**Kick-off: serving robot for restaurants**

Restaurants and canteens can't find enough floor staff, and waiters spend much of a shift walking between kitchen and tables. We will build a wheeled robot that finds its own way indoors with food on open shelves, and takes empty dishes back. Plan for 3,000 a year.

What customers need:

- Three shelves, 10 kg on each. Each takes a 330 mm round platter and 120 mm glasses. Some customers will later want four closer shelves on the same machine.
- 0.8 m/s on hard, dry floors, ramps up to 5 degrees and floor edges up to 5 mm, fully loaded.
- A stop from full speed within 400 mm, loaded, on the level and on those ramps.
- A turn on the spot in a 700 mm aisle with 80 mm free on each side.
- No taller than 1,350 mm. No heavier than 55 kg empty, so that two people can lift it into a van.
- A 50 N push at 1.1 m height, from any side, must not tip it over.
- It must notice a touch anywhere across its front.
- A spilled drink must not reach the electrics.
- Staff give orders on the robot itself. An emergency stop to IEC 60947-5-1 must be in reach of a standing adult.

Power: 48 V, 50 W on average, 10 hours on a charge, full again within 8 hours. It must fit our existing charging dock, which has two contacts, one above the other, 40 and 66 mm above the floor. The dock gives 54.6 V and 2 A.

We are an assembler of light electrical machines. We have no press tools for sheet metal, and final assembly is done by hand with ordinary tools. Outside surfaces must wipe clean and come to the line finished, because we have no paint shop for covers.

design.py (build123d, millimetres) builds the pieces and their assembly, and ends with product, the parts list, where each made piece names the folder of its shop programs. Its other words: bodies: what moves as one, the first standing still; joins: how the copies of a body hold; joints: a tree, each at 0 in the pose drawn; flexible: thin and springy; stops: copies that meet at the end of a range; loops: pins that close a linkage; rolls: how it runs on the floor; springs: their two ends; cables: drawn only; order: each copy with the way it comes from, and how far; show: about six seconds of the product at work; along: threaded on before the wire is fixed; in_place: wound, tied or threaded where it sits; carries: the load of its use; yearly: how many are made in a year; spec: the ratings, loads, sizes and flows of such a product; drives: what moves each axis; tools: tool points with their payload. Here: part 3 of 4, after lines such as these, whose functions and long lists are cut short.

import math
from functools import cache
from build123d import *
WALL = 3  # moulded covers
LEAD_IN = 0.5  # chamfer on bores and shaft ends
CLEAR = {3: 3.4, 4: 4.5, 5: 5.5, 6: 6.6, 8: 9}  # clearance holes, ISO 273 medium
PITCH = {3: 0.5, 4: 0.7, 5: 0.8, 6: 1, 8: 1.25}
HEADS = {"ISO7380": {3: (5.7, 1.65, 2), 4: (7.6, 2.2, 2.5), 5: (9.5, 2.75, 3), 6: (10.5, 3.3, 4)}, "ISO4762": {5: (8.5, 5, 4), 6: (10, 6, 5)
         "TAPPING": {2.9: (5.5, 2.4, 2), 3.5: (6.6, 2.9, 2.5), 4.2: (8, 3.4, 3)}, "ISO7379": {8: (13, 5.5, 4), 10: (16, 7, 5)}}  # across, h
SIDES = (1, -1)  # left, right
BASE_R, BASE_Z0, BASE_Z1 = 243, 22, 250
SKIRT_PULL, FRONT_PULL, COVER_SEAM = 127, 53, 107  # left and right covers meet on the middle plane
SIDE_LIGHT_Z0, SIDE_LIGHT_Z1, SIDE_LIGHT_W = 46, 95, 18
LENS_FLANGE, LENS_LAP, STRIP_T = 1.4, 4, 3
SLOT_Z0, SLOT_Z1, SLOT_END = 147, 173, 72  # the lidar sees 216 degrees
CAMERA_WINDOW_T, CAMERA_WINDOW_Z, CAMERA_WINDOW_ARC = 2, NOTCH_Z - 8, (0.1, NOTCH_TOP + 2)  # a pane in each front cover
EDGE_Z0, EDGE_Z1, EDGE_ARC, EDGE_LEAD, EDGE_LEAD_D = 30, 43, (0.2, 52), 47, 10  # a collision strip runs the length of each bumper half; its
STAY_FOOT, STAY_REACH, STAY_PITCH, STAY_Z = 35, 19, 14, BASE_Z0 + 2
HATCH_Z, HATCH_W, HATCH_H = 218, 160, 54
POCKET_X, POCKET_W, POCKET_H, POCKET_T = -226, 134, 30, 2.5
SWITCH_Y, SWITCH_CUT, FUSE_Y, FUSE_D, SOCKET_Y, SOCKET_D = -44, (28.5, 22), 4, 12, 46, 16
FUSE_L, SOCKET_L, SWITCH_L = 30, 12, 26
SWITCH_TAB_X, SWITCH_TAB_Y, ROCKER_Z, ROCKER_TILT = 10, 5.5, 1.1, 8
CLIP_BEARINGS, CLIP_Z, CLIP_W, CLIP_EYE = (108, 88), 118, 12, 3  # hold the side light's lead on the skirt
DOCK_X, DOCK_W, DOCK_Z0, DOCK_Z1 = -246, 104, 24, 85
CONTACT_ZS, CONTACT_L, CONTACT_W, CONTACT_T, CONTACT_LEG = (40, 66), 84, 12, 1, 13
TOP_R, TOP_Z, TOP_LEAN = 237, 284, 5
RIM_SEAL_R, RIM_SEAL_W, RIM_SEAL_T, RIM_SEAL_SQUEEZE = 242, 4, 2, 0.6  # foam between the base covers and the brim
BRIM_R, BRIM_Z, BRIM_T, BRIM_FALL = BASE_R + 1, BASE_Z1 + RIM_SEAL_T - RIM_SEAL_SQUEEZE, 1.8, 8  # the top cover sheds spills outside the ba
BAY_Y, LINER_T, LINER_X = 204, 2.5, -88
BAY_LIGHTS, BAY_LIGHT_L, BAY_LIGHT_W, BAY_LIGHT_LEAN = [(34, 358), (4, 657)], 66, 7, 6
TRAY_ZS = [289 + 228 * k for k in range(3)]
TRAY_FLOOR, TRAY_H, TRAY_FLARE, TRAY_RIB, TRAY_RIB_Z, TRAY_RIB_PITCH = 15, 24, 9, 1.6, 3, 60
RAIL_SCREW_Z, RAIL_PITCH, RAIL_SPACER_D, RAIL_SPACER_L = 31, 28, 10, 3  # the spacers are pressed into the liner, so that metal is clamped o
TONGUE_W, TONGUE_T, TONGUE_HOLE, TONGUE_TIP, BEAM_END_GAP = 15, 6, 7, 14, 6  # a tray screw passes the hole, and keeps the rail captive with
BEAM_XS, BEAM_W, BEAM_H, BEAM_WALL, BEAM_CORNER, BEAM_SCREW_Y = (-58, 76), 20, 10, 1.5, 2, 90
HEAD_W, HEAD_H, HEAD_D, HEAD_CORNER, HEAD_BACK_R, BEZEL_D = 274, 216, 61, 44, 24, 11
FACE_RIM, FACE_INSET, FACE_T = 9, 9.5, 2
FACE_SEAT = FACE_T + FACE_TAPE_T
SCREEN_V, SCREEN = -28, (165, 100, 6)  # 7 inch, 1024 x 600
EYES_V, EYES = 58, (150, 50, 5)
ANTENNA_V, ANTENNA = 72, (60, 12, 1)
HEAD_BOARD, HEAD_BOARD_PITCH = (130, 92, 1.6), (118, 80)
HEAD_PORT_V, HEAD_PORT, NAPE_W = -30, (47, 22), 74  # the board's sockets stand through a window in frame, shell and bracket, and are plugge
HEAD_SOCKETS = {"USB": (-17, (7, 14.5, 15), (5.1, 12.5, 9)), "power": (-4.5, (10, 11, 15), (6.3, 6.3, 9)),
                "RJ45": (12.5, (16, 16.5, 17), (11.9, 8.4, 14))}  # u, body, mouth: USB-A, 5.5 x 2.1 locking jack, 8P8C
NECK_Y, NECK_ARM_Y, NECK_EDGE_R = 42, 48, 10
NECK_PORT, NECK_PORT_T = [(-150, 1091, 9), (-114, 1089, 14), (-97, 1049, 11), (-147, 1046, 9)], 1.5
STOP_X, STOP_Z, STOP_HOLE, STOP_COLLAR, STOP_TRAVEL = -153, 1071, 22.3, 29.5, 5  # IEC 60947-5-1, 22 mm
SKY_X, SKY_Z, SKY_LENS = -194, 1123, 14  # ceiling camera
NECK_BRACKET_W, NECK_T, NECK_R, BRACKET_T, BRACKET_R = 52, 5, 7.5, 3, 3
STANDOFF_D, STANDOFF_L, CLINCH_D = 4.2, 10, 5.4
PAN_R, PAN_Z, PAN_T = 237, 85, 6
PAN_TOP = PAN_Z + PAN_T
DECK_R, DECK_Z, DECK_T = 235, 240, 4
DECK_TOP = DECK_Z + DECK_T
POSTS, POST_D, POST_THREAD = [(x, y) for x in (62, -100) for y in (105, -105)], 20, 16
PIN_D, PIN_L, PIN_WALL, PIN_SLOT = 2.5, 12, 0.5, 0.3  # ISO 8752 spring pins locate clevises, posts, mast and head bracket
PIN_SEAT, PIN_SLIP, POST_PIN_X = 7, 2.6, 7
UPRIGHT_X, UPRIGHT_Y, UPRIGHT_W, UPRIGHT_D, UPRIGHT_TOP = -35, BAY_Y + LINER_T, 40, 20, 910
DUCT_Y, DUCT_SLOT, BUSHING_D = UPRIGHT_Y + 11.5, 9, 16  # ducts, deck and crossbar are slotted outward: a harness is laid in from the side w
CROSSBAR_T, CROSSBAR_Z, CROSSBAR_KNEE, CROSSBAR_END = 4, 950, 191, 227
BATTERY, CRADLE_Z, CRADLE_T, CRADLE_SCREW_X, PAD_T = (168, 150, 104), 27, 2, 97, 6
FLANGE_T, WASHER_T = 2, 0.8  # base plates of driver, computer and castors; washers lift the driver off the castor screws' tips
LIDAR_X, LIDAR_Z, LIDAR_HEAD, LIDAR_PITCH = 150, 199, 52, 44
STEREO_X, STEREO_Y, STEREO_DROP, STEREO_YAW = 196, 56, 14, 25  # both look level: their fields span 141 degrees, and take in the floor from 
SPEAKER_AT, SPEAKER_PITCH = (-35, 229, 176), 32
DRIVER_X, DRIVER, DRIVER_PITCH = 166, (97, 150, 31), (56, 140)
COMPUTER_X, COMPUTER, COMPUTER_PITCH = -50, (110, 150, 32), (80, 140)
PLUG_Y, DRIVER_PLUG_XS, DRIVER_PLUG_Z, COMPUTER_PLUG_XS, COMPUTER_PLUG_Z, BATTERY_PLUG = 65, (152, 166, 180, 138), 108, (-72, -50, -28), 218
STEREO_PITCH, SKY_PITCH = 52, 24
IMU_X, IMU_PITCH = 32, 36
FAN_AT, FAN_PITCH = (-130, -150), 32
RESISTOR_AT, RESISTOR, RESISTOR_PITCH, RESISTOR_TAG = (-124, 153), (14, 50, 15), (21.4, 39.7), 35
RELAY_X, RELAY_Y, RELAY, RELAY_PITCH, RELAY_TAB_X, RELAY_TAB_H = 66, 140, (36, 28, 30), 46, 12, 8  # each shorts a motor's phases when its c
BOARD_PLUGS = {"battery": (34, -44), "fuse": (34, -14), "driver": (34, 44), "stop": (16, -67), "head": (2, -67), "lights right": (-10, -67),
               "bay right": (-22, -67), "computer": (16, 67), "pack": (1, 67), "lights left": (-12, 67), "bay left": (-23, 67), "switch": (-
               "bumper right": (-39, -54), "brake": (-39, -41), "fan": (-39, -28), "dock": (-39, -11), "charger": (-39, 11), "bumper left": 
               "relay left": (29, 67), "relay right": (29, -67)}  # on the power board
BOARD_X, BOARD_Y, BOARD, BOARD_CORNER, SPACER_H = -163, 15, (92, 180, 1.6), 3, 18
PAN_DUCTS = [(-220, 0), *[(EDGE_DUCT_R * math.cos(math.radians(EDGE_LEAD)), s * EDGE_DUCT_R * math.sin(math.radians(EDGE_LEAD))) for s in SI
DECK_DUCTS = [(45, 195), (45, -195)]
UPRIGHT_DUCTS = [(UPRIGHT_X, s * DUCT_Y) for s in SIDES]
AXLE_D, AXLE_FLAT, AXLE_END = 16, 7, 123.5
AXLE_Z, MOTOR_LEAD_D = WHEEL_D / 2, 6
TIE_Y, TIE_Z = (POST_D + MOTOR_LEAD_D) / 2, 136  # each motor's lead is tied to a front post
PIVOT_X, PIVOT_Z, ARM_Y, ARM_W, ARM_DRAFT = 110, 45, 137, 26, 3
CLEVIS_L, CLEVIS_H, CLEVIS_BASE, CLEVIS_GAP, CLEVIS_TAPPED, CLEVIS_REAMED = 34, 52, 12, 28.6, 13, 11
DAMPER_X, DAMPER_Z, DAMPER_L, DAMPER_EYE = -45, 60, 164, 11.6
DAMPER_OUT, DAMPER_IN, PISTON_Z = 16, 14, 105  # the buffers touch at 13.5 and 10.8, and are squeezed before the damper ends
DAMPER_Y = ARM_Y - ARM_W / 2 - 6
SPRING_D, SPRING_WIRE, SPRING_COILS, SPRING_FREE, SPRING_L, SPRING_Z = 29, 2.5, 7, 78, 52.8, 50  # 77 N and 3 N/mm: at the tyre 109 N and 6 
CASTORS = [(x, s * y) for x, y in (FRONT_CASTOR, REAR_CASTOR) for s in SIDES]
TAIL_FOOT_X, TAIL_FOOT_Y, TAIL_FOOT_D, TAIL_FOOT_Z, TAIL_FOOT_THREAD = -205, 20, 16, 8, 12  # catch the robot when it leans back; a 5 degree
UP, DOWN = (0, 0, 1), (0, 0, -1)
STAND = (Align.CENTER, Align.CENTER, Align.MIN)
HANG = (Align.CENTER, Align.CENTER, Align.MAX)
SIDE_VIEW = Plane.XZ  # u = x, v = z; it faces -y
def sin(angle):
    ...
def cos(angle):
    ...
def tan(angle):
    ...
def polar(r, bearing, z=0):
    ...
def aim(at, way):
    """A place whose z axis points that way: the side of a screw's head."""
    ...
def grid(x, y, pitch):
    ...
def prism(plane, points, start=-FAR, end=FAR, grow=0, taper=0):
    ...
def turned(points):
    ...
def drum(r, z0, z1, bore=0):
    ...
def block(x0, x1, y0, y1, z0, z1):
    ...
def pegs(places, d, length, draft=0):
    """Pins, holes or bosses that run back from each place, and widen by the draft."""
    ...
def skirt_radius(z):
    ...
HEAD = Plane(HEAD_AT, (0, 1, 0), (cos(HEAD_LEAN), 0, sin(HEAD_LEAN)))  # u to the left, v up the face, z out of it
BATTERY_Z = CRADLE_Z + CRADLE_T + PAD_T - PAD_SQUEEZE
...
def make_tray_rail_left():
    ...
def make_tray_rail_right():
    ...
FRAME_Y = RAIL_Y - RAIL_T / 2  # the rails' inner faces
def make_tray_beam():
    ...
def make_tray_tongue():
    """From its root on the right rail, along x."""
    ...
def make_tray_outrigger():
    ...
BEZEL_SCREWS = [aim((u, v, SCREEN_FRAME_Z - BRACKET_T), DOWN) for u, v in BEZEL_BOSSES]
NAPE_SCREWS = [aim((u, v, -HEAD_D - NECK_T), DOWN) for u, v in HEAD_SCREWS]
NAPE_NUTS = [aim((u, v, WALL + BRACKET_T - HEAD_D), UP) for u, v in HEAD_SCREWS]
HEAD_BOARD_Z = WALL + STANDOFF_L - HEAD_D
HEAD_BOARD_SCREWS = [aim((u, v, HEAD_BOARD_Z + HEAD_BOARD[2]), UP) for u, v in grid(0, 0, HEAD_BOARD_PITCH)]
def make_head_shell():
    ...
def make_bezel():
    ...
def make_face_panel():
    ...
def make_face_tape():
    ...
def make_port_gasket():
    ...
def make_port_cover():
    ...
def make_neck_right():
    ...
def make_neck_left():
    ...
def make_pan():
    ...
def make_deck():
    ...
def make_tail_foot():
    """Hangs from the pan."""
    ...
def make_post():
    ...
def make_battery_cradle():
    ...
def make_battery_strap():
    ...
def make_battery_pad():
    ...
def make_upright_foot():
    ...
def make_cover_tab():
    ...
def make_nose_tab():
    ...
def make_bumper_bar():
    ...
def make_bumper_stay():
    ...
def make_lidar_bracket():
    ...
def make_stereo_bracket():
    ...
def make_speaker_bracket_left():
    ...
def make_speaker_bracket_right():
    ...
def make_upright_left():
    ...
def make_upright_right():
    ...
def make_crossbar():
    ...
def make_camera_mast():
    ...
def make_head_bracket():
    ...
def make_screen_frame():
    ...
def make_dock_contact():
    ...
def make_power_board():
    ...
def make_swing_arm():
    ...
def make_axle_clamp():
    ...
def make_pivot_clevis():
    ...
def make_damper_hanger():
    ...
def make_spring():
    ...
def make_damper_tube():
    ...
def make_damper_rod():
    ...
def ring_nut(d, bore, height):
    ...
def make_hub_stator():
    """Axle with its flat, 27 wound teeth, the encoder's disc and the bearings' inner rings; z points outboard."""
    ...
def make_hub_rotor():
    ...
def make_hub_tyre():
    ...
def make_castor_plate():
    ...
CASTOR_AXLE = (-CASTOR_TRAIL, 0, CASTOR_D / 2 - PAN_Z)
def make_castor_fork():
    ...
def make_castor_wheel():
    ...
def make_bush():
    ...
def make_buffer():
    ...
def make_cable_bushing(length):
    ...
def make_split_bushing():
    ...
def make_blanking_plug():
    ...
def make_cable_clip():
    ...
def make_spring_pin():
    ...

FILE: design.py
def make_rail_spacer():
    r = RAIL_SPACER_D / 2 + 0.04
    return turned([(3, 0), (r, 0), (r, RAIL_SPACER_L - LEAD_IN), (r - 1, RAIL_SPACER_L), (3, RAIL_SPACER_L)])


def make_clinch_nut():
    return turned([(2, -0.9), (CLINCH_D / 2, -0.9), (CLINCH_D / 2, 0), (3.95, 0), (3.95, 2), (2, 2)])


def make_brake_resistor():
    width, length, height = RESISTOR
    with BuildPart() as resistor:
        Box(width, length, height, align=STAND)
        with Locations((0, 0, height)):
            with GridLocations(3, 0, 4, 1):
                Box(1.5, length, 3, mode=Mode.SUBTRACT)
        with Locations(*RESISTOR_FEET):
            Box(8, 10, FLANGE_T, align=STAND)
            Hole(1.6)
        add(pegs([aim((0, RESISTOR_TAG, height / 2), (0, 1, 0))], 3, 2 * RESISTOR_TAG))
    return resistor.part


def make_brake_relay():
    with BuildPart() as relay:
        Box(*RELAY, align=STAND)
        add(prism(Plane.XY, rounded(RELAY_PITCH + 9, 12, 3), 0, FLANGE_T))
        with GridLocations(RELAY_PITCH, 0, 2, 1):
            Hole(CLEAR[3] / 2)
        with Locations((0, 0, RELAY[2])):
            with GridLocations(RELAY_TAB_X, RELAY[1] / 2, 3, 2):  # tabs for the coil and for both contacts
                Box(0.8, 6.3, RELAY_TAB_H, align=STAND)
    return relay.part


def make_cable_tie():
    """Round a post, and the motor's lead on its -y side."""
    with BuildPart() as tie:
        with BuildSketch():
            Circle(POST_D / 2 + 1.2)
            with Locations((0, -TIE_Y / 2)):
                SlotCenterToCenter(TIE_Y, MOTOR_LEAD_D + 2.4, rotation=90)
            with Locations((0, POST_D / 2 + 2.5)):
                Rectangle(6.4, 5)
            Circle(POST_D / 2, mode=Mode.SUBTRACT)
            with Locations((0, -TIE_Y / 2)):
                SlotCenterToCenter(TIE_Y, MOTOR_LEAD_D, rotation=90, mode=Mode.SUBTRACT)
        extrude(amount=1.8, both=True)
    return tie.part

def make_battery():
    with BuildPart() as battery:
        Box(*BATTERY, align=STAND)
        fillet(battery.edges(), 5)
        with Locations((*BATTERY_PLUG, BATTERY[2])):
            Box(12, 24, 8, align=STAND)  # outlet of the pack's own leads
    return battery.part


def cased_unit(size, pitch, plugs):
    """A finned metal case on a flanged base plate, with its plugs."""
    length, width, height = size
    with BuildPart() as unit:
        Box(length, width, FLANGE_T, align=STAND)
        with GridLocations(*pitch, 2, 2):
            Hole(CLEAR[4] / 2)
        Box(length, width - 24, height, align=STAND)
        with Locations((0, 0, height)):
            with GridLocations(0, 9, 1, 13):
                Box(length, 5, 8, mode=Mode.SUBTRACT)
        with Locations(*plugs):
            Box(10, 10, 10)
    return unit.part


def make_motor_driver():
    return cased_unit(DRIVER, DRIVER_PITCH, [(x - DRIVER_X, s * (PLUG_Y - 5), DRIVER_PLUG_Z - PAN_TOP) for x in DRIVER_PLUG_XS for s in SIDES])


def make_control_computer():
    sides = [(x - COMPUTER_X, s * (PLUG_Y - 5), DECK_Z - COMPUTER_PLUG_Z) for x in COMPUTER_PLUG_XS for s in SIDES]
    ends = [(k * (COMPUTER[0] / 2 - 3), y, DECK_Z - COMPUTER_PLUG_Z) for k in SIDES for y in (-54, -36, 0, 36, 54)]
    return cased_unit(COMPUTER, COMPUTER_PITCH, sides + ends)


def make_inertial_unit():
    with BuildPart() as unit:
        Box(26, IMU_PITCH + 10, 2, align=HANG)
        with GridLocations(0, IMU_PITCH, 1, 2):
            Hole(CLEAR[3] / 2)
        Box(26, 26, 10, align=HANG)
    return unit.part


def make_lidar():
    with BuildPart() as lidar:
        add(prism(Plane.XY, rounded(56, 56, 6), -21, 0))
        add(turned([(0, -1), (LIDAR_HEAD / 2, -1), (LIDAR_HEAD / 2, SLOT_Z0 + 4 - LIDAR_Z, 3), (0, SLOT_Z0 + 4 - LIDAR_Z)]))
        add(pegs([Pos(*p) for p in grid(0, 0, LIDAR_PITCH)], 3, 6), mode=Mode.SUBTRACT)
    return lidar.part


def make_stereo_camera():
    with BuildPart() as camera:
        add(prism(Plane.YZ, rounded(70, 22, 8), 0, 18))
        add(pegs([aim((21, y, 0), (1, 0, 0)) for y in (-22, 0, 22)], 11, 4))
        add(pegs([aim((0, s * STEREO_PITCH / 2, 0), (-1, 0, 0)) for s in SIDES], 3, 6), mode=Mode.SUBTRACT)
    return camera.part


def make_ceiling_camera():
    with BuildPart() as camera:
        add([prism(Plane.XY, rounded(30, 32, 3), 0, 18), turned([(0, 1), (SKY_LENS / 2, 1), (SKY_LENS / 2, 23.5, 1), (0, 23.5)])])
        add(pegs([Pos(0, s * SKY_PITCH / 2) for s in SIDES], 3, -7), mode=Mode.SUBTRACT)
    return camera.part


def make_speaker():
    with BuildPart() as speaker:
        add([prism(Plane.XY, rounded(40, 40, 4), -3, 0), turned([(0, -1), (18, -1), (18, -4), (11, -8), (11, -12), (0, -12)])])
        add(turned([(0, 0), (16.5, 0), (6, -4), (0, -2.5)]), mode=Mode.SUBTRACT)
        with GridLocations(SPEAKER_PITCH, SPEAKER_PITCH, 2, 2):
            Hole(CLEAR[3] / 2)
    return speaker.part


def make_fan():
    with BuildPart() as fan:
        add(prism(Plane.XY, rounded(40, 40, 3), 0, 10))
        Hole(19)
        with GridLocations(FAN_PITCH, FAN_PITCH, 2, 2):
            Hole(CLEAR[3] / 2)
        Cylinder(10, 9, align=STAND)
        Box(39, 3, 1.5, align=STAND)
        with PolarLocations(13.5, 7):
            with Locations(Location((0, 0, 5.5), (35, 0, 0))):
                Box(9, 8, 0.8)
    return fan.part


def make_interface_computer():
    with BuildPart() as board:
        Box(*HEAD_BOARD, align=STAND)
        with GridLocations(*HEAD_BOARD_PITCH, 2, 2):
            Hole(1.6)
        Box(40, 36, 12, align=STAND)  # processor and its heat sink
        with Locations((0, 0, 12)):
            with GridLocations(6, 0, 6, 1):
                Box(3, 36, 12, mode=Mode.SUBTRACT)
        for u, body, mouth in HEAD_SOCKETS.values():
            with Locations((u, HEAD_PORT_V, -body[2])):
                Box(*body, align=STAND)
                Box(*mouth, align=STAND, mode=Mode.SUBTRACT)
    return board.part


def make_bay_light():
    with BuildPart() as light:
        add(prism(Plane.XY, rounded(BAY_LIGHT_W, BAY_LIGHT_L, 3), 0, LINER_T))
        add(prism(Plane.XY, rounded(BAY_LIGHT_W + 7, BAY_LIGHT_L + 8, 2), -4, 0))
    return light.part


def slab(size):
    with BuildPart() as part:
        Box(*size, align=HANG)
    return part.part


def make_power_switch():
    w, h = (v - 0.3 for v in SWITCH_CUT)
    with BuildPart() as switch:
        Box(31, 25, 2 * ROCKER_Z, align=STAND)
        Box(w, h, 17, align=HANG)
        add(prism(SIDE_VIEW, symmetric([(w / 2 + 0.75, -POCKET_T), (w / 2 - 0.1, -11)]), -4.8, 4.8))  # barbs
        with Locations(*[(s * (w / 2 - 1.8), 0, -8) for s in SIDES]):
            Box(1.6, h, 15, mode=Mode.SUBTRACT)
        Box(w - 2, h - 1.4, 11.2, mode=Mode.SUBTRACT)
        with Locations(Location((0, 0, ROCKER_Z), (90, 0, 0))):
            Cylinder(0.65, h - 0.5, mode=Mode.SUBTRACT)
        with Locations(*[(x, s * SWITCH_TAB_Y, -SWITCH_L) for x in (0, SWITCH_TAB_X) for s in SIDES]):
            Box(0.8, 6.3, 10, align=STAND)
    return switch.part


def make_rocker():
    r, half = SWITCH_CUT[0] / 2 - 1.9, SWITCH_CUT[1] / 2 - 1
    with BuildPart() as rocker:
        add(Pos(0, 0, ROCKER_Z) * Rot(0, ROCKER_TILT, 0) * prism(SIDE_VIEW, [(-r, -2), (r, -2), (r, 3.2), (0, 1.4), (-r, 3.2)], -half, half))
        with Locations(Location((0, 0, ROCKER_Z), (90, 0, 0))):
            Cylinder(0.6, SWITCH_CUT[1] - 0.9)
    return rocker.part


def make_fuse_holder():
    r = FUSE_D / 2
    return turned([(0, 7), (r, 7, 1), (r, 2), (r + 1.5, 2), (r + 1.5, 0), (r, 0), (r, -10), (r - 1.5, -10), (r - 1.5, -FUSE_L), (0, -FUSE_L)])


def make_charge_socket():
    """Its flange lies behind the panel."""
    r = SOCKET_D / 2
    return turned([(0, 1), (6.6, 1), (6.6, 11.5), (r, 11.5), (r, 0), (9.5, 0), (9.5, -2.5), (r, -2.5), (r, -7.5), (5, -7.5), (5, -SOCKET_L), (0, -SOCKET_L)])


def stop_key(grow=0):
    return block(-6 - grow, 6 + grow, -4 - grow, 4 + grow, -14, grow - 9)


def make_stop_body():
    return turned([(0, 5), (9.15, 5), (9.15, 11), (STOP_COLLAR / 2, 11, 1), (STOP_COLLAR / 2, 0), (11, 0), (11, -13), (0, -13)]) - stop_key(0.03)


def make_stop_button():
    return turned([(0, 5 + STOP_TRAVEL), (9, 5 + STOP_TRAVEL), (9, 20), (20, 20, 1.5), (20, 39, 9.5), (0, 39)])


def make_stop_contacts():
    with BuildPart() as contacts:
        add(prism(Plane.XY, rounded(STOP_COLLAR, STOP_COLLAR, 2), -19, -13))
        add([stop_key(), *[block(-19, 19, s * 5 - 4.8, s * 5 + 4.8, -47, -19) for s in SIDES]])
    return contacts.part


def screw(kind, d, length):
    """Button head, socket cap, thread-forming pan head or shoulder screw, about the face under its head."""
    head, high, key = HEADS[kind][d]
    shank = [(d / 2, 0), (d / 2, 0.12 * d - length), (0.38 * d, -length), (0, -length)]
    crown = [(0, high), (head / 2, high, 0.1 * d), (head / 2, 0)]
    if kind == "ISO7380":
        crown = [(0, high), (0.32 * head, high, 0.5 * d), (head / 2, 0.2 * high), (head / 2, 0)]
    if kind == "TAPPING":
        shank = [(d / 2, 0), (d / 2, 0.8 * d - length), (0.1 * d, -length), (0, -length)]
    if kind == "ISO7379":
        thread, tip = d / 2 - 1, -length - d - 3
        shank = [(d / 2 - 0.015, 0), (d / 2 - 0.015, -length), (thread, -length), (thread, tip + 0.6), (thread - 0.6, tip), (0, tip)]
    with BuildPart() as part:
        add(turned(crown + shank))
        with BuildSketch(Plane.XY.offset(high)):
            RegularPolygon(key / 2, 6, major_radius=False)
        extrude(amount=-0.55 * high, mode=Mode.SUBTRACT)
    return part.part


# Name: standard, diameter, length, places. Every screw that goes into metal has a locking patch on its thread
FASTENERS = {
    "Castor screw": ("ISO7380", 6, 8, CASTOR_SCREWS),
    "Tail foot screw": ("ISO7380", 6, 16, TAIL_FOOT_SCREWS),
    "Clevis screw": ("ISO7380", 6, 16, CLEVIS_SCREWS),
    "Clamp screw": ("ISO4762", 6, 35, CLAMP_SCREWS),
    "Post screw": ("ISO4762", 8, 16, POST_SCREWS),
    "Cradle screw": ("ISO7380", 5, 8, CRADLE_SCREWS + STRAP_SCREWS),
    "Driver screw": ("ISO7380", 4, 8, DRIVER_SCREWS),
    "Board screw": ("ISO7380", 3, 25, BOARD_SCREWS),
    "Resistor screw": ("ISO7380", 3, 8, RESISTOR_SCREWS),
    "Relay screw": ("ISO7380", 3, 8, RELAY_SCREWS),
    "Stay screw": ("ISO4762", 5, 12, STAY_SCREWS),
    "Fan screw": ("ISO7380", 3, 16, FAN_SCREWS),
    "Groove screw": ("ISO7380", 4, 12, GROOVE_SCREWS),
    "Dock screw": ("ISO7380", 4, 8, DOCK_SCREWS),
    "Cover screw": ("ISO7380", 4, 8, SKIRT_SCREWS + FRONT_SCREWS + FRONT_TOP_SCREWS),
    "Hanger screw": ("ISO4762", 5, 12, HANGER_SCREWS),
    "Upright screw": ("ISO7380", 6, 20, UPRIGHT_SCREWS),
    "Foot screw": ("ISO7380", 4, 8, FOOT_SCREWS),
    "Heel screw": ("ISO7380", 5, 8, HEEL_SCREWS),
    "Speaker bracket screw": ("ISO7380", 4, 8, SPEAKER_BRACKET_SCREWS),
    "Tab screw": ("ISO7380", 4, 8, TAB_SCREWS),
    "Rear screw": ("ISO7380", 4, 8, REAR_SCREWS),
    "Nose tab screw": ("ISO7380", 4, 8, NOSE_TAB_SCREWS),
    "Nose screw": ("ISO7380", 4, 8, NOSE_SCREWS),
    "Brow screw": ("ISO7380", 4, 10, BROW_SCREWS),
    "Deck screw": ("ISO7380", 4, 6, COMPUTER_SCREWS + SENSOR_SCREWS),
    "Inertial unit screw": ("ISO7380", 3, 6, IMU_SCREWS),
    "Lidar screw": ("ISO7380", 3, 6, LIDAR_SCREWS),
    "Stereo screw": ("ISO7380", 3, 6, STEREO_SCREWS),
    "Speaker screw": ("ISO7380", 3, 6, SPEAKER_SCREWS),
    "Top cover screw": ("ISO7380", 4, 8, TOP_SCREWS),
    "Apron screw": ("TAPPING", 3.5, 13, APRON_SCREWS),
    "Shield screw": ("ISO7380", 4, 12, SHIELD_SCREWS),
    "Crown screw": ("TAPPING", 4.2, 16, CROWN_SCREWS),
    "Mast screw": ("ISO7380", 5, 10, NECK_FOOT_SCREWS),
    "Camera screw": ("ISO7380", 3, 10, SKY_SCREWS),
    "Neck screw": ("TAPPING", 3.5, 13, NECK_SCREWS),
    "Anchor screw": ("ISO7380", 4, 16, ANCHOR_SCREWS),
    "Ceiling screw": ("ISO7380", 4, 8, CEILING_SCREWS),
    "Liner screw": ("ISO7380", 4, 8, LINER_SCREWS),
    "Rail screw": ("ISO7380", 5, 16, RAIL_SCREWS),
    "Tray screw": ("TAPPING", 2.9, 16, TRAY_SCREWS),
    "Nape screw": ("ISO7380", 4, 16, [HEAD.location * at for at in NAPE_SCREWS]),
    "Head board screw": ("ISO7380", 3, 6, [HEAD.location * at for at in HEAD_BOARD_SCREWS]),
    "Bezel screw": ("TAPPING", 2.9, 9.5, [HEAD.location * at for at in BEZEL_SCREWS]),
    "Pivot pin": ("ISO7379", 10, 40, [aim((PIVOT_X, s * (ARM_Y - CLEVIS_GAP / 2 + 40), PIVOT_Z), (0, s, 0)) for s in SIDES]),
    "Damper pin": ("ISO7379", 8, 12, [aim((DAMPER_X, s * (DAMPER_Y + 6 * k), z), (0, s * k, 0)) for k, z in ((-1, DAMPER_Z), (1, DAMPER_Z + DAMPER_L)) for s in SIDES]),
}


def copies(part, places):
    return [place * part for place in places]


def fasteners(name):
    *size, places = FASTENERS[name]
    return copies(screw(*size), places)


def both_sides(x, y, z):
    return [Location((x, s * y, z)) for s in SIDES]


def both_bearings(arc):
    return [Rot(0, 0, s * sum(arc) / 2) for s in SIDES]


if __name__ == "__main__":
    here, face = Location(), HEAD.location
    levels = [Location((0, 0, z)) for z in TRAY_ZS]
    castors = [Location((*p, PAN_Z)) for p in CASTORS]
    assembly = Compound(children=[
        here * make_pan(),  # Pan-1
        here * make_deck(),  # Deck-1
        here * make_battery_cradle(),  # Battery cradle-1
        here * make_battery_strap(),  # Battery strap-1
        here * make_upright_left(),  # Upright left-1
        here * make_upright_right(),  # Upright right-1
        here * make_crossbar(),  # Crossbar-1
        here * make_camera_mast(),  # Camera mast-1
        here * make_head_bracket(),  # Head bracket-1
        here * make_skirt_left(),  # Skirt left-1
        here * make_skirt_right(),  # Skirt right-1
        here * make_tail_lens_left(),  # Tail lens left-1
        here * make_tail_lens_right(),  # Tail lens right-1
        here * make_side_lens_left(),  # Side lens left-1
        here * make_side_lens_right(),  # Side lens right-1
        here * make_front_cover_left(),  # Front cover left-1
        here * make_front_cover_right(),  # Front cover right-1
        here * make_rear_cover(),  # Rear cover-1
        here * make_lidar_groove(),  # Lidar groove-1
        *copies(make_camera_window(), both_bearings(CAMERA_WINDOW_ARC)),  # Camera window
        here * make_bumper_left(),  # Bumper left-1
        here * make_bumper_right(),  # Bumper right-1
        here * make_dock_carrier(),  # Dock carrier-1
        here * make_top_cover(),  # Top cover-1
        here * make_side_shell_left(),  # Side shell left-1
        here * make_side_shell_right(),  # Side shell right-1
        here * make_shield(),  # Shield-1
        here * make_liner_left(),  # Liner left-1
        here * make_liner_right(),  # Liner right-1
        here * make_crown(),  # Crown-1
        here * make_ceiling(),  # Ceiling-1
        here * make_neck_left(),  # Neck left-1
        here * make_neck_right(),  # Neck right-1
        face * make_head_shell(),  # Head shell-1
        face * make_screen_frame(),  # Screen frame-1
        face * make_bezel(),  # Bezel-1
        face * Pos(0, 0, -FACE_SEAT) * make_face_tape(),  # Face tape-1
        face * Pos(0, 0, -FACE_T) * make_face_panel(),  # Face panel-1
        *copies(make_port_gasket(), [SIDE_VIEW.offset(v).location for v in (-NECK_Y, NECK_Y - NECK_PORT_T)]),  # Port gasket
        *copies(make_port_cover(), [SIDE_VIEW.offset(v).location for v in (-NECK_Y - NECK_PORT_T, NECK_Y)]),  # Port cover
        *copies(make_tray(), levels),  # Tray
        *copies(make_mat(), [at * Pos(0, 0, TRAY_FLOOR + WALL) for at in levels]),  # Mat
        *copies(make_tray_rail_left(), levels),  # Tray rail left
        *copies(make_tray_rail_right(), levels),  # Tray rail right
        *copies(make_tray_beam(), [at * Pos(x, 0, BEAM_H / 2) for at in levels for x in BEAM_XS]),  # Tray beam
        *copies(make_tray_tongue(), [at * Location((x, -FRAME_Y, BEAM_H - BEAM_WALL - TONGUE_T), (0, 0, 90)) for at in levels for x in BEAM_XS]),  # Tray tongue
        *copies(make_tray_outrigger(), [at * Pos(*p, BEAM_H / 2) for at in levels for p in OUTRIGGERS]),  # Tray outrigger
        *copies(make_post(), [Location((*p, PAN_TOP)) for p in POSTS]),  # Post
        *copies(make_upright_foot(), FOOT_AT),  # Upright foot
        *copies(make_cover_tab(), COVER_TAB_AT),  # Cover tab
        *copies(make_nose_tab(), NOSE_TAB_AT),  # Nose tab
        *copies(make_bumper_stay(), STAY_AT),  # Bumper stay
        Location((0, 0, STAY_Z)) * make_bumper_bar(),  # Bumper bar-1
        LIDAR_BRACKET_AT * make_lidar_bracket(),  # Lidar bracket-1
        *copies(make_stereo_bracket(), STEREO_AT),  # Stereo bracket
        SPEAKER_BRACKET_AT[0] * make_speaker_bracket_left(),  # Speaker bracket left-1
        SPEAKER_BRACKET_AT[1] * make_speaker_bracket_right(),  # Speaker bracket right-1
        *copies(make_dock_contact(), [Location((DOCK_X, 0, z), (0, 0, 90)) for z in CONTACT_ZS]),  # Dock contact
        Location((BOARD_X, 0, PAN_TOP + SPACER_H)) * make_power_board(),  # Power board-1
        Location((0, 0, CRADLE_Z + CRADLE_T)) * make_battery_pad(),  # Battery pad-1
        *copies(make_pivot_clevis(), CLEVIS_AT),  # Pivot clevis
        *copies(make_swing_arm(), both_sides(PIVOT_X, ARM_Y, PIVOT_Z)),  # Swing arm
        *copies(make_axle_clamp(), [at * Rot(180, 0, 0) for at in both_sides(0, ARM_Y, AXLE_Z)]),  # Axle clamp
        *copies(make_damper_hanger(), both_sides(DAMPER_X, HANGER_Y, DECK_Z)),  # Damper hanger
        *copies(make_spring(), both_sides(DAMPER_X, DAMPER_Y, DAMPER_Z + SPRING_Z)),  # Spring
        *copies(make_damper_tube(), both_sides(DAMPER_X, DAMPER_Y, DAMPER_Z)),  # Damper tube
        *copies(make_damper_rod(), both_sides(DAMPER_X, DAMPER_Y, DAMPER_Z)),  # Damper rod
        *copies(ring_nut(32, 22, 6), [at for h in (0, 6) for at in both_sides(DAMPER_X, DAMPER_Y, DAMPER_Z + SPRING_Z + SPRING_L + h)]),  # Preload nut
        *copies(make_bush(), [aim((PIVOT_X, s * ARM_Y + k * ARM_W / 2, PIVOT_Z), (0, k, 0)) for s in SIDES for k in SIDES]),  # Bush
        *copies(make_buffer(), BUFFER_AT),  # Buffer
        *copies(make_tail_foot(), both_sides(TAIL_FOOT_X, TAIL_FOOT_Y, PAN_Z)),  # Tail foot
        *copies(make_hub_stator(), HUB_AT),  # Hub stator
        *copies(make_hub_rotor(), HUB_AT),  # Hub rotor
        *copies(make_hub_tyre(), HUB_AT),  # Tyre
        *copies(make_castor_plate(), castors),  # Castor plate
        *copies(make_castor_fork(), castors),  # Castor fork
        *copies(make_castor_wheel(), [at * aim(CASTOR_AXLE, (0, 1, 0)) for at in castors]),  # Castor wheel
        Location((0, 0, BATTERY_Z)) * make_battery(),  # Battery-1
        Location((DRIVER_X, 0, PAN_TOP + WASHER_T)) * make_motor_driver(),  # Motor driver-1
        Location((COMPUTER_X, 0, DECK_Z), (180, 0, 0)) * make_control_computer(),  # Control computer-1
        Location((IMU_X, 0, DECK_Z)) * make_inertial_unit(),  # Inertial unit-1
        Location((LIDAR_X, 0, LIDAR_Z)) * make_lidar(),  # Lidar-1
        *copies(make_stereo_camera(), STEREO_CAMERA_AT),  # Stereo camera
        Location((SKY_X, 0, SKY_Z)) * make_ceiling_camera(),  # Ceiling camera-1
        *copies(make_speaker(), [at * Rot(-90 * s, 0, 0) for at, s in zip(SPEAKER_BRACKET_AT, SIDES)]),  # Speaker
        Location((*FAN_AT, PAN_TOP)) * make_fan(),  # Fan-1
        Location((*RESISTOR_AT, PAN_TOP)) * make_brake_resistor(),  # Brake resistor-1
        *copies(make_brake_relay(), RELAY_AT),  # Brake relay
        face * Pos(0, 0, HEAD_BOARD_Z) * make_interface_computer(),  # Interface computer-1
        face * Pos(0, SCREEN_V, -FACE_T) * slab(SCREEN),  # Touchscreen-1
        face * Pos(0, EYES_V, -FACE_T) * slab(EYES),  # Expression display-1
        face * Pos(0, ANTENNA_V, WALL - HEAD_D + ANTENNA[2]) * slab(ANTENNA),  # Antenna-1
        SWITCH_AT * make_power_switch(),  # Power switch-1
        SWITCH_AT * make_rocker(),  # Rocker-1
        FUSE_AT * make_fuse_holder(),  # Fuse holder-1
        FUSE_AT * Pos(0, 0, -POCKET_T - 3) * ring_nut(FUSE_D + 5, FUSE_D, 3),  # Fuse holder nut-1
        SOCKET_AT * Pos(0, 0, -POCKET_T) * make_charge_socket(),  # Charge socket-1
        SOCKET_AT * ring_nut(SOCKET_D + 5, SOCKET_D, 2),  # Charge socket nut-1
        STOP_AT * make_stop_body(),  # Stop body-1
        STOP_AT * make_stop_button(),  # Stop button-1
        STOP_AT * Pos(0, 0, -NECK_T - 6) * ring_nut(29, 22, 6),  # Stop nut-1
        STOP_AT * make_stop_contacts(),  # Stop contacts-1
        *copies(make_collision_strip(), both_bearings(EDGE_ARC)),  # Collision strip
        here * light_strip(tail_light_zone),  # Tail light left-1
        here * other_hand(light_strip(tail_light_zone)),  # Tail light right-1
        here * light_strip(side_light_zone),  # Side light left-1
        here * other_hand(light_strip(side_light_zone)),  # Side light right-1
        *copies(make_bay_light(), [Pos(x, s * UPRIGHT_Y, z) * Rot(0, -BAY_LIGHT_LEAN, 0) * Rot(90 * s, 0, 0) for s in SIDES for x, z in BAY_LIGHTS]),  # Bay light
        *copies(make_cable_bushing(PAN_T + 1), [Pos(*p, PAN_TOP) for p in PAN_DUCTS]),  # Long cable bushing
        *copies(make_cable_bushing(DECK_T), [Pos(*p, DECK_TOP) for p in DECK_DUCTS]),  # Cable bushing
        *copies(drum(3, -SPACER_H, 0, 1.6), [at * Pos(0, 0, -BOARD[2]) for at in BOARD_SCREWS]),  # Spacer
        *copies(make_split_bushing(), [aim((*p, z), way) for z, way in ((DECK_Z, DOWN), (UPRIGHT_TOP + CROSSBAR_T, UP)) for p in UPRIGHT_DUCTS]),  # Split bushing
        *copies(make_blanking_plug(), [Pos(at.position.X, at.position.Y, TOP_Z) for at in TOP_SCREWS + FRONT_TOP_SCREWS]),  # Blanking plug
        Location((0, 0, BRIM_Z)) * drum(RIM_SEAL_R, -RIM_SEAL_T, 0, RIM_SEAL_R - RIM_SEAL_W),  # Rim seal-1
        *copies(make_cable_clip(), CLIP_AT),  # Cable clip
        *copies(make_spring_pin(), [at * Pos(0, 0, PIN_L - PIN_SEAT) for at in CLEVIS_PINS + POST_PINS + NECK_PINS]),  # Locating pin
        *copies(make_clinch_nut(), [face * at for at in NAPE_NUTS]),  # Clinch nut
        *copies(make_cable_tie(), [Location((*p, TIE_Z), (0, 0, 90 - 90 * s)) for p, s in zip(POSTS, SIDES)]),  # Cable tie
        *copies(drum(STANDOFF_D / 2, 0, STANDOFF_L, 1.5), [face * at * Pos(0, 0, -HEAD_BOARD[2] - STANDOFF_L) for at in HEAD_BOARD_SCREWS]),  # Standoff
        *copies(drum(4.5, 0, WASHER_T, 2.15), [at * Pos(0, 0, -FLANGE_T - WASHER_T) for at in DRIVER_SCREWS]),  # Washer
        *copies(make_rail_spacer(), RAIL_SPACER_AT),  # Rail spacer
        *fasteners("Castor screw"),  # Castor screw
        *fasteners("Tail foot screw"),  # Tail foot screw
        *fasteners("Clevis screw"),  # Clevis screw
        *fasteners("Clamp screw"),  # Clamp screw
        *fasteners("Post screw"),  # Post screw
        *fasteners("Cradle screw"),  # Cradle screw
        *fasteners("Driver screw"),  # Driver screw
        *fasteners("Board screw"),  # Board screw
        *fasteners("Resistor screw"),  # Resistor screw
        *fasteners("Relay screw"),  # Relay screw
        *fasteners("Stay screw"),  # Stay screw

        *fasteners("Fan screw"),  # Fan screw
        *fasteners("Groove screw"),  # Groove screw
        *fasteners("Dock screw"),  # Dock screw
        *fasteners("Cover screw"),  # Cover screw
        *fasteners("Hanger screw"),  # Hanger screw
        *fasteners("Upright screw"),  # Upright screw
        *fasteners("Foot screw"),  # Foot screw
        *fasteners("Heel screw"),  # Heel screw
        *fasteners("Speaker bracket screw"),  # Speaker bracket screw
        *fasteners("Tab screw"),  # Tab screw
        *fasteners("Rear screw"),  # Rear screw
        *fasteners("Nose tab screw"),  # Nose tab screw
        *fasteners("Nose screw"),  # Nose screw
        *fasteners("Brow screw"),  # Brow screw
        *fasteners("Deck screw"),  # Deck screw
        *fasteners("Inertial unit screw"),  # Inertial unit screw
        *fasteners("Lidar screw"),  # Lidar screw
        *fasteners("Stereo screw"),  # Stereo screw
        *fasteners("Speaker screw"),  # Speaker screw
        *fasteners("Top cover screw"),  # Top cover screw
        *fasteners("Apron screw"),  # Apron screw
        *fasteners("Shield screw"),  # Shield screw
        *fasteners("Crown screw"),  # Crown screw
        *fasteners("Mast screw"),  # Mast screw
        *fasteners("Camera screw"),  # Camera screw
        *fasteners("Neck screw"),  # Neck screw
        *fasteners("Anchor screw"),  # Anchor screw
        *fasteners("Ceiling screw"),  # Ceiling screw
        *fasteners("Liner screw"),  # Liner screw
        *fasteners("Rail screw"),  # Rail screw
        *fasteners("Tray screw"),  # Tray screw
        *fasteners("Nape screw"),  # Nape screw
        *fasteners("Head board screw"),  # Head board screw
        *fasteners("Bezel screw"),  # Bezel screw
        *fasteners("Pivot pin"),  # Pivot pin
        *fasteners("Damper pin"),  # Damper pin
    ])


# ---------------------------------------------------------------- the product

def made(material, finish, *names):
    return {name: {"folder": name.lower().replace(" ", "_"), "material": material, "finish": finish} for name in names}


def handed(*names):
    return [f"{name} {hand}" for name in names for hand in HANDS]


def bought(what, material, finish, grams, *threads):
    return {"bought": what, "material": material, "finish": finish, "grams": grams, **({"threads": list(threads)} if threads else {})}


def thread(male, d, pitch, z0, z1, x=0, y=0):
    return {"male": male, "d": d, "pitch": pitch, "from": [x, y, z0], "to": [x, y, z1]}


def fastener(kind, d, length, _):
    if kind == "ISO7379":
        return bought(f"ISO 7379 shoulder screw, {d} h8 by {length}, thread M{d - 2}", "steel", "blackened steel", round(0.9 * length), thread(True, d - 2, PITCH[d - 2], -length, -length - d - 3))
    return {"bought": f"{kind} {'' if kind == 'TAPPING' else 'M'}{d}x{length}"}


def some(name, *numbers):
    return [f"{name}-{k}" for k in numbers]


def put(names, way, travel=60):
    return {"put": [names] if isinstance(names, str) else names, "from": [round(v, 4) for v in way], "travel": travel}


def screw_in(name, first=1, last=None):
    """The steps that drive these screws, one for each direction."""
    _, _, length, places = FASTENERS[name]
    ways = {}
    for k in range(first, (last or len(places)) + 1):
        ways.setdefault(tuple(round(v, 4) + 0 for v in places[k - 1].z_axis.direction), []).append(f"{name}-{k}")
    return [put(names, way, length + {"Damper pin": 15, "Ceiling screw": 15}.get(name, 2)) for way, names in ways.items()]


def group(name, first, steps, way, travel):
    return [{"group": name, "steps": [{"put": [first] if isinstance(first, str) else first}, *steps]}, put("@" + name, way, travel)]


def lead(d, finish, *corners, start="frame"):
    """A cable along straight runs, which turns each corner on an arc."""
    points = [Vector(p) for p in corners]
    ways = [(b - a).normalized() for a, b in zip(points, points[1:])]
    through = [(points[0], ways[0])]
    for corner, a, b in zip(points[1:], ways, ways[1:]):
        reach = 3.5 * d * tan(a.get_angle(b) / 2)
        through += [(corner - a * reach, a), (corner + b * reach, b)]
    through.append((points[-1], ways[-1]))
    return {"d": d, "finish": finish, "through": [[start if k < 3 else "frame", [round(v, 2) for v in p], [round(v, 4) for v in way]] for k, (p, way) in enumerate(through)]}


def plug(name, z, dy=0):
    """From a plug on the power board straight up to that height."""
    x, y = BOARD_PLUGS[name]
    return [(BOARD_X + x, y + dy, PAN_TOP + SPACER_H + BOARD[2]), (BOARD_X + x, y + dy, z)]


def into_driver(k, s, y, dx=0):
    return [(DRIVER_PLUG_XS[k] + dx, s * v, DRIVER_PLUG_Z) for v in (y, PLUG_Y)]


def into_battery(dy, z):
    return [(BATTERY_PLUG[0], BATTERY_PLUG[1] + dy, v) for v in (z, BATTERY_Z + BATTERY[2] + 8)]


def resistor_tag(s, dx=0):
    return Vector(RESISTOR_AT[0] + dx, RESISTOR_AT[1] + s * RESISTOR_TAG, PAN_TOP + RESISTOR[2] / 2)


def switch_tab(u, s, reach):
    return [(POCKET_X + SWITCH_L + x, SWITCH_Y + u, HATCH_Z + s * SWITCH_TAB_Y) for x in (reach, 0)]


def computer_side(k, s, y):
    return [(COMPUTER_PLUG_XS[k], s * PLUG_Y, COMPUTER_PLUG_Z), (COMPUTER_PLUG_XS[k], s * y, COMPUTER_PLUG_Z)]


def computer_end(y, x):
    return [(COMPUTER_X + math.copysign(COMPUTER[0] / 2 + 2, x), y, COMPUTER_PLUG_Z), (x, y, COMPUTER_PLUG_Z)]


def up_pillar(s, dx, neck_x):
    """From under the deck, up the upright's duct and over the crossbar into the neck."""
    x, y = UPRIGHT_X + dx, s * DUCT_Y
    return [(-72 + dx, s * 160, COMPUTER_PLUG_Z), (x, y, COMPUTER_PLUG_Z), (x, y, UPRIGHT_TOP + 22), (-86 + dx, s * 162, CROSSBAR_Z + 12),
            (neck_x, s * 70, CROSSBAR_Z + 12), (neck_x, s * 5, CROSSBAR_Z + 12)]


def on_head(u, v, depth):
    return HEAD.from_local_coords((u, v, depth))


def into_head(socket):
    """Straight into a socket, over the length of the plug and of a bend."""
    u, body, _ = HEAD_SOCKETS[socket]
    return [on_head(u, HEAD_PORT_V, HEAD_BOARD_Z - body[2] - reach) for reach in (38, 0)]


def relay_tab(s, end):
    return Vector(RELAY_X + end * RELAY_TAB_X, s * (RELAY_Y - RELAY[1] / 4), PAN_TOP + RELAY[2] + RELAY_TAB_H / 2)


def behind_skirt(bearing, z, gap=0):
    return polar(skirt_radius(z) - WALL - LENS_FLANGE - STRIP_T - gap, bearing, z)


def bay_light_end(k, s, end, past=0):
    (x, z), reach = BAY_LIGHTS[k], end * (BAY_LIGHT_L / 2 + 4 + past)
    return (x - reach * sin(BAY_LIGHT_LEAN), s * (UPRIGHT_Y + 2), z + reach * cos(BAY_LIGHT_LEAN))


def side_cables(k, s, hand):
    stereo, post, tied, duct = Plane(STEREO_CAMERA_AT[k - 1]), POSTS[0][0], POSTS[0][1] - TIE_Y, DECK_DUCTS[k - 1]
    clips = [(at * Pos(-s * x, 0, CLIP_EYE)).position for at in CLIP_AT[2 * k - 2:2 * k] for x in (-CLIP_W / 2, CLIP_W / 2)]
    edge_z = (EDGE_Z0 + EDGE_Z1) / 2
    return [
        lead(MOTOR_LEAD_D, BLACK, (0, s * AXLE_END, AXLE_Z), (0, s * 102, AXLE_Z), (-12, s * 100, 192), (post, s * tied, 192), (post, s * tied, DRIVER_PLUG_Z), *into_driver(0, s, tied), start=f"{hand} arm"),
        lead(5, BLACK, relay_tab(s, 1), relay_tab(s, 1) + (24, 0), (DRIVER_PLUG_XS[3], s * 114, 134), *into_driver(3, s, 84)),
        lead(2.5, YELLOW, *plug(f"relay {hand}", 148), (-108, s * 72, 148), (-80, s * 87, 94), (34, s * 87, 94), relay_tab(s, -1) - (18, 0), relay_tab(s, -1)),
        lead(2.5, BLACK, *plug(f"lights {hand}", 138), behind_skirt(s * 146, 138, 20), behind_skirt(s * 146, 138)),
        lead(2.5, BLACK, behind_skirt(s * 122, 138), behind_skirt(s * 122, 138, 12), *clips, *[behind_skirt(s * 79.3, z, -STRIP_T / 2) for z in (CLIP_Z, SIDE_LIGHT_Z1 - 2.5)]),
        lead(2.5, GREY, *plug(f"bumper {hand}", 140), (-115, s * 58, 140), (-88, s * 83, 94), (73, s * 83, 94), (89, s * 107, 94), (110, s * 120, 125),
             (*PAN_DUCTS[k], 125), (*PAN_DUCTS[k], edge_z), polar(BASE_R, s * EDGE_LEAD, edge_z)),
        lead(2.5, BLACK, *plug(f"bay {hand}", 205), (-172, s * 135, 205), (-120, s * 170, 205), (*duct, 205), (*duct, 260),
             (-7, s * 214, 260), (-7, s * 214, 298), bay_light_end(0, s, -1, 22), bay_light_end(0, s, -1)),
        lead(2.5, BLACK, bay_light_end(0, s, 1), bay_light_end(1, s, -1)),
        lead(2.5, BLACK, *computer_side(2, s, 85), (-5, s * 105, 210), (-5, s * 190, 210), (SPEAKER_AT[0] + 12, s * 223, 210), (SPEAKER_AT[0] + 6, s * 223, SPEAKER_AT[2] + 13)),
        lead(3.5, GREY, *computer_end(s * 54, 40), *[stereo.from_local_coords((9, s * y, 0)) for y in (58, 35)]),
    ]


def pinned(name, first, *pins, way=UP, travel=60):
    """A piece goes in with these locating pins driven into its foot."""
    return group(name, first, [put(some("Locating pin", *pins), DOWN, PIN_L)], way, travel)


def castor(k):
    return put([f"Castor {part}-{k}" for part in ("plate", "fork", "wheel")], DOWN)


def wheel_steps(k, s, hand):
    inboard = (0, -s, 0)
    damper = group(f"{hand} damper", [f"Damper tube-{k}", f"Damper rod-{k}"], [put(f"Spring-{k}", UP, 110), put(f"Preload nut-{k}", UP, 50), put(f"Preload nut-{k + 2}", UP, 50)], inboard, 40)
    steps = [put(f"Bush-{2 * k - 1}", (0, 1, 0), 15), put(f"Bush-{2 * k}", (0, -1, 0), 15),
             *group(f"{hand} clevis", f"Pivot clevis-{k}", [put(some("Locating pin", 2 * k - 1, 2 * k), UP, PIN_L)], UP, 60), put(f"Pivot pin-{k}", (0, s, 0)),
             put([f"{n}-{k}" for n in ("Hub stator", "Hub rotor", "Tyre")], UP), put(f"Axle clamp-{k}", UP), *screw_in("Clamp screw", 4 * k - 3, 4 * k),
             *damper, *screw_in("Damper pin", k, k)]
    return [*group(f"{hand} drive", f"Swing arm-{k}", steps, DOWN, 200), *screw_in("Clevis screw", 4 * k - 3, 4 * k)]


def sensor_steps(k, s, hand):
    return [*group(f"{hand} stereo", f"Stereo bracket-{k}", [put(f"Stereo camera-{k}", STEREO_CAMERA_AT[k - 1].x_axis.direction), *screw_in("Stereo screw", 2 * k - 1, 2 * k)], polar(1, s * STEREO_YAW), 90),
            *group(f"{hand} speaker", f"Speaker bracket {hand}-1", [put(f"Speaker-{k}", (0, -s, 0)), *screw_in("Speaker screw", 4 * k - 3, 4 * k)], DOWN, 60)]


def skirt_steps(k, s, hand):
    tail, side = polar(-1, s * SKIRT_PULL), (0, -s, 0)
    steps = [put(f"Tail lens {hand}-1", tail, 30), put(f"Tail light {hand}-1", tail, 30), put(f"Side lens {hand}-1", side, 30), put([f"Side light {hand}-1", *some("Cable clip", 2 * k - 1, 2 * k)], side, 30)]
    return group(f"{hand} skirt", f"Skirt {hand}-1", steps, polar(1, s * 115), 200)


def front_steps(k, s, hand):
    steps = [put(f"Camera window-{k}", polar(-1, s * FRONT_PULL), 20), *[put(name, polar(1, s * sum(EDGE_ARC) / 2), 30) for name in (f"Collision strip-{k}", f"Bumper {hand}-1")]]
    return group(f"{hand} front", f"Front cover {hand}-1", steps, polar(1, s * FRONT_PULL), 200)


def head_steps():
    out = HEAD.z_dir
    frame = group("screen frame", "Screen frame-1", [put(some("Standoff", 1, 2, 3, 4), -out, 15), put(some("Clinch nut", 1, 2, 3, 4), out, 15),
                                                     put("Interface computer-1", out), *screw_in("Head board screw")], -out, 60)
    face = group("face", "Bezel-1", [put("Face tape-1", out), put("Face panel-1", out), put(["Touchscreen-1", "Expression display-1"], -out), *frame, *screw_in("Bezel screw")], out, 60)
    return group("head", "Head shell-1", [put("Antenna-1", out), *face, *pinned("head bracket", "Head bracket-1", 11, 12, way=-out), *screw_in("Nape screw")], UP, 200)


def rail_spacers(k):
    return some("Rail spacer", *range((k - 1) * len(RAIL_SEATS) + 1, k * len(RAIL_SEATS) + 1))


def liner_steps(k, s, hand):
    return group(f"{hand} liner", f"Liner {hand}-1", [put(some("Bay light", 2 * k - 1, 2 * k) + rail_spacers(k), (0, s, 0), 40)], (0, -s, 0), 120)


def tray_steps(k):
    steps = [put(some("Tray beam", 2 * k - 1, 2 * k), (0, -1, 0)), put(some("Tray outrigger", *range(4 * k - 3, 4 * k + 1)), UP),
             *group(f"sliding rail {k}", f"Tray rail right-{k}", [put(some("Tray tongue", 2 * k - 1, 2 * k), (0, 1, 0))], (0, -1, 0), 140),
             put(f"Tray-{k}", UP, 80), *screw_in("Tray screw", 4 * k - 3, 4 * k)]
    return [*group(f"tray {k}", f"Tray rail left-{k}", steps, AHEAD, 500), *screw_in("Rail screw", 4 * k - 3, 4 * k), {"put": [f"Mat-{k}"], "path": [[0, 0, 12], [480, 0, 0]]}]


def each_side(what):
    return [item for k, (s, hand) in enumerate(zip(SIDES, HANDS), 1) for item in what(k, s, hand)]


def hinge(name, on, at, axis=(0, 1, 0), **more):
    return {"name": name, "type": "hinge", "on": on, "moves": name, "at": list(at), "axis": list(axis), **more}


HANDS = ("left", "right")
AHEAD, ASTERN = (1, 0, 0), (-1, 0, 0)
BLACK, RED, GREY, YELLOW = "black rubber", "red plastic", "grey plastic", "yellow plastic"
HUB = "6.5 inch servo hub motor with 173 mm tyre, 48 V, 6 A rated, 18 A peak, 6 N m, 4096-count encoder, IP65"
CASTOR = "swivel castor, top plate 60 x 60, 63 x 22 polyurethane, 50 kg"
DAMPER = f"oil damper with spring seat, {DAMPER_L + DAMPER_OUT} between eyes when extended, stroke {DAMPER_OUT + DAMPER_IN}, M22 x 1 tube"
STOP = "latching emergency stop button for a 22.3 hole in plate to 5 mm, 40 mushroom, twist release, 2 NC"
FUSE = "panel fuse holder 5 x 20 with 15 A fuse, 125 V DC"
SOCKET = "GX aviation connector, 16 mm panel socket, 2 pins, 125 V, 7 A"
SWITCH = "rectangular rocker switch 31 x 25, cut-out 28.5 x 22, 2-pole, 16 A"
CASTOR_NUMBERS = range(1, len(CASTORS) + 1)
TRAY_NUMBERS = range(1, len(TRAY_ZS) + 1)
PLUGS = some("Blanking plug", *range(1, len(TOP_SCREWS + FRONT_TOP_SCREWS) + 1))

product = {
    "name": "Restaurant serving robot",
    "yearly": 3000,
    "pieces": {
        **made("mild steel S235", "dark grey paint", "Pan", "Deck", "Crossbar"),
        **made("structural steel S355", "zinc steel", "Camera mast", "Head bracket", "Bumper stay", "Bumper bar"),
        **made("steel DC01", "zinc steel", "Battery cradle", "Battery strap", "Upright foot", "Lidar bracket", "Stereo bracket", *handed("Speaker bracket")),
        **made("mild steel S235", "zinc steel", "Cover tab", "Nose tab"),
        **made("mild steel S235", "#8b96a3 paint", "Tray beam", "Tray outrigger", "Tray tongue", *handed("Tray rail")),
        **made("aluminium 6063-T6", "aluminium", *handed("Upright")),
        **made("aluminium 6061-T6", "aluminium", "Swing arm", "Axle clamp", "Pivot clevis", "Damper hanger", "Tail foot"),
        **made("aluminium 5052-H32", "aluminium", "Screen frame"),
        **made("free-cutting steel 11SMnPb30", "zinc steel", "Post"),
        **made("spring steel", "blackened steel", "Spring"),
        **made("brass C260", "nickel", "Dock contact"),
        **made("FR4", "green", "Power board"),
        **made("ABS", "#eef1f3 plastic", "Head shell", "Bezel", *handed("Front cover", "Side shell")),
        **made("ABS V0", "#eef1f3 plastic", "Rear cover"),
        **made("ABS V0", "#5d6675 plastic", "Dock carrier"),
        **made("ABS", "#5d6675 plastic", *handed("Skirt")),
        **made("ABS", "#7b8190 plastic", "Port cover", *handed("Neck")),
        **made("ABS", "#8f99a3 plastic", "Lidar groove", "Ceiling", *handed("Liner")),
        **made("ABS", "#30343c plastic", "Top cover", "Crown"),
        **made("PC-ABS", "#383a40 plastic", "Tray"),
        **made("PC", "#4cc8ff plastic", *handed("Tail lens", "Side lens")),
        **made("PC", "#33323f smoked clear", "Shield"),
        **made("PC", "#23262d smoked clear", "Camera window"),
        **made("rubber EPDM", "#3a3f45 rubber", *handed("Bumper")),
        **made("rubber EPDM", "black rubber", "Port gasket"),
        **made("foam", "black foam", "Battery pad", "Face tape"),
        **made("silicone", "#2e2e33 rubber", "Mat"),
        "Hub stator": bought(HUB, "steel", "copper", 1900),
        "Hub rotor": bought(HUB, "aluminium", "aluminium", 1400),
        "Tyre": bought(HUB, "rubber", "black rubber", 450),
        "Castor plate": bought(CASTOR, "zinc steel", "zinc steel", 86),
        "Castor fork": bought(CASTOR, "zinc steel", "zinc steel", 115),
        "Castor wheel": bought(CASTOR, "polyurethane", "grey plastic", 65),
        "Damper tube": bought(DAMPER, "aluminium", "black paint", 90, thread(True, 22, 1, PISTON_Z - 10, DAMPER_L - 12)),
        "Damper rod": bought(DAMPER, "steel", "chrome", 85),
        "Preload nut": bought("knurled ring nut M22 x 1", "aluminium", "aluminium", 7, thread(False, 22, 1, 0, 6)),
        "Bush": bought("flanged plain bush 10 x 12 x 10, flange 18, plastic", "acetal", "dark grey plastic", 1),
        "Buffer": bought("rubber stop buffer 15 x 10, M4 stud", "rubber", "black rubber", 5, thread(True, 4, PITCH[4], 0, -PAN_T)),
        "Battery": bought("lithium-ion battery pack 48 V 12 Ah, 13S, with protection board (BMS, RS-485), thermistor, 20 A fuse and plugged leads", "ABS", "#27408b plastic", 4500),
        "Motor driver": bought("dual servo hub motor driver, 24 to 60 V, 2 x 15 A rated, 30 A peak, CAN, with separate logic supply, brake chopper, and a stop input that brakes and then shorts the phases",
                               "aluminium", "black paint", 450),
        "Brake resistor": bought("aluminium-housed wirewound brake resistor, 22 ohm, HS50 size", "aluminium", "brass", 30),
        "Brake relay": bought("flange-mount power relay, coil 12 V 0.9 W, two normally closed contacts 16 A, 6.3 mm tabs", "PC", "grey plastic", 55),
        "Control computer": bought("fanless motion control computer 12 V 8 W, with CAN, RS-485, USB, Ethernet and audio", "aluminium", "aluminium", 520),
        "Interface computer": bought("Android interface computer board 12 V 5 W, 2 GB, 16 GB, Wi-Fi", "FR4", "green plastic", 120),
        "Inertial unit": bought("six-axis inertial sensor module 5 V", "aluminium", "black paint", 20),
        "Lidar": bought("2D lidar sensor, 10 m, 5 V 2 W", "PC", "black plastic", 160, *[thread(False, 3, PITCH[3], 0, -6, *p) for p in grid(0, 0, LIDAR_PITCH)]),
        "Stereo camera": bought("stereo depth camera module, 91 x 66 degrees, 0.1 to 1.5 m, USB 5 V 2 W", "aluminium", "black paint", 65,
                                *[{**thread(False, 3, PITCH[3], 0, 0, 0, s * STEREO_PITCH / 2), "to": [6, s * STEREO_PITCH / 2, 0]} for s in SIDES]),
        "Ceiling camera": bought("infrared camera module, 120 degrees, USB 5 V 1 W", "aluminium", "black paint", 35, *[thread(False, 3, PITCH[3], 0, 7, 0, s * SKY_PITCH / 2) for s in SIDES]),
        "Speaker": bought("slim loudspeaker 40 x 40 x 12, 4 ohm, 3 W", "steel", "black paint", 25),
        "Fan": bought("cooling fan 12 V 1 W, 40 mm square, 10 deep", "PBT", "black plastic", 14),
        "Face panel": bought("toughened cover glass 255 x 197 x 2, clear over the displays, with a black border", "glass", "#23262d smoked clear", 245),
        "Touchscreen": bought("7 inch touchscreen LCD 1024 x 600, capacitive, for cover glass to 3 mm, 5 V 2.5 W", "glass", "black plastic", 170),
        "Expression display": bought("bar LCD display 140 x 40, 5 V 1 W", "glass", "black plastic", 65),
        "Antenna": bought("self-adhesive 2.4 GHz antenna", "FR4", "black plastic", 2),
        "Power switch": bought(SWITCH, "PA6", "black plastic", 11),
        "Rocker": bought(SWITCH, "PA6", "black plastic", 4),
        "Fuse holder": bought(FUSE, "PA6", "black plastic", 7, thread(True, FUSE_D, 1, 0, -10)),
        "Fuse holder nut": bought("panel nut M12 x 1", "PA6", "black plastic", 1, thread(False, FUSE_D, 1, 0, 3)),
        "Charge socket": bought(SOCKET, "zinc", "nickel", 12, thread(True, SOCKET_D, 1, 0, 11.5)),
        "Charge socket nut": bought("panel nut M16 x 1", "brass", "nickel", 2, thread(False, SOCKET_D, 1, 0, 2)),
        "Stop body": bought(STOP, "PA6", "black plastic", 14, thread(True, 22, 1.5, -0.5, -13)),
        "Stop button": bought(STOP, "PA6", "red plastic", 14),
        "Stop nut": bought(STOP, "PA6", "grey plastic", 3, thread(False, 22, 1.5, 0, 6)),
        "Stop contacts": bought(STOP, "PA6", "grey plastic", 26),
        "Collision strip": bought("self-adhesive pressure-sensitive safety edge switch 13 x 3 x 220, with 8k2 end resistor", "TPE", "yellow plastic", 11),
        **{name: bought("self-adhesive blue LED strip 12 V 1.2 W", "PVC", "#4cc8ff plastic", 9) for name in handed("Tail light")},
        **{name: bought("self-adhesive blue LED strip 12 V 0.4 W", "PVC", "#4cc8ff plastic", 3) for name in handed("Side light")},
        "Bay light": bought("white LED light bar 12 V 0.4 W", "PC", "white plastic", 6),
        "Cable bushing": bought("push-in rubber grommet for a 16 mm hole in 4 mm plate", "rubber", "black rubber", 1),
        "Long cable bushing": bought("push-in rubber grommet for a 16 mm hole in 6 mm plate", "rubber", "black rubber", 1),
        "Split bushing": bought("slit rubber grommet for a 16 mm hole in 4 mm plate", "rubber", "black rubber", 1),
        "Blanking plug": bought("rubber blanking plug for a 13 mm hole", "rubber", "#30343c rubber", 0.7),
        "Rim seal": bought("self-adhesive closed-cell EPDM foam tape 4 x 2", "foam", "black foam", 2),
        "Cable clip": bought("self-adhesive cable clip for a 3 mm lead", "PA6", "black plastic", 0.3),
        "Locating pin": bought("slotted spring pin ISO 8752 2.5 x 12, heavy duty, 4.38 kN", "spring steel", "oiled spring steel", 0.274),
        "Spacer": bought("aluminium spacer 3.2 x 6 x 18", "aluminium", "aluminium", 1),
        "Rail spacer": bought("knurled steel compression limiter 6 x 10 x 3, chamfered", "steel", "zinc steel", 1.1),
        "Cable tie": {**bought("cable tie 3.6 x 140, nylon, 180 N", "PA6", "black plastic", 0.7), "flexible": True},
        "Standoff": {"bought": "STANDOFF M3x10"},
        "Clinch nut": {"bought": "CLINCH M4"},
        "Washer": {"bought": "ISO7089 M4"},
        **{name: fastener(*entry) for name, entry in FASTENERS.items()},
        "Shield screw": {**fastener(*FASTENERS["Shield screw"]), "finish": "zinc steel"},
    },
    "bodies": {
        "frame": ["Pan-1"],
        **dict(each_side(lambda k, s, hand: [
            (f"{hand} arm", [*[f"{n}-{k}" for n in ("Swing arm", "Axle clamp", "Hub stator", "Damper pin")], *some("Bush", 2 * k - 1, 2 * k), *some("Clamp screw", *range(4 * k - 3, 4 * k + 1))]),
            (f"{hand} wheel", [f"Hub rotor-{k}", f"Tyre-{k}"]),
            (f"{hand} damper", [f"Damper tube-{k}", *some("Preload nut", k, k + 2), f"Spring-{k}"]),
            (f"{hand} rod", [f"Damper rod-{k}"])])),
        **{f"castor swivel {k}": [f"Castor fork-{k}"] for k in CASTOR_NUMBERS},
        **{f"castor wheel {k}": [f"Castor wheel-{k}"] for k in CASTOR_NUMBERS},
        "stop button": ["Stop button-1"],
        "rocker": ["Rocker-1"],
    },
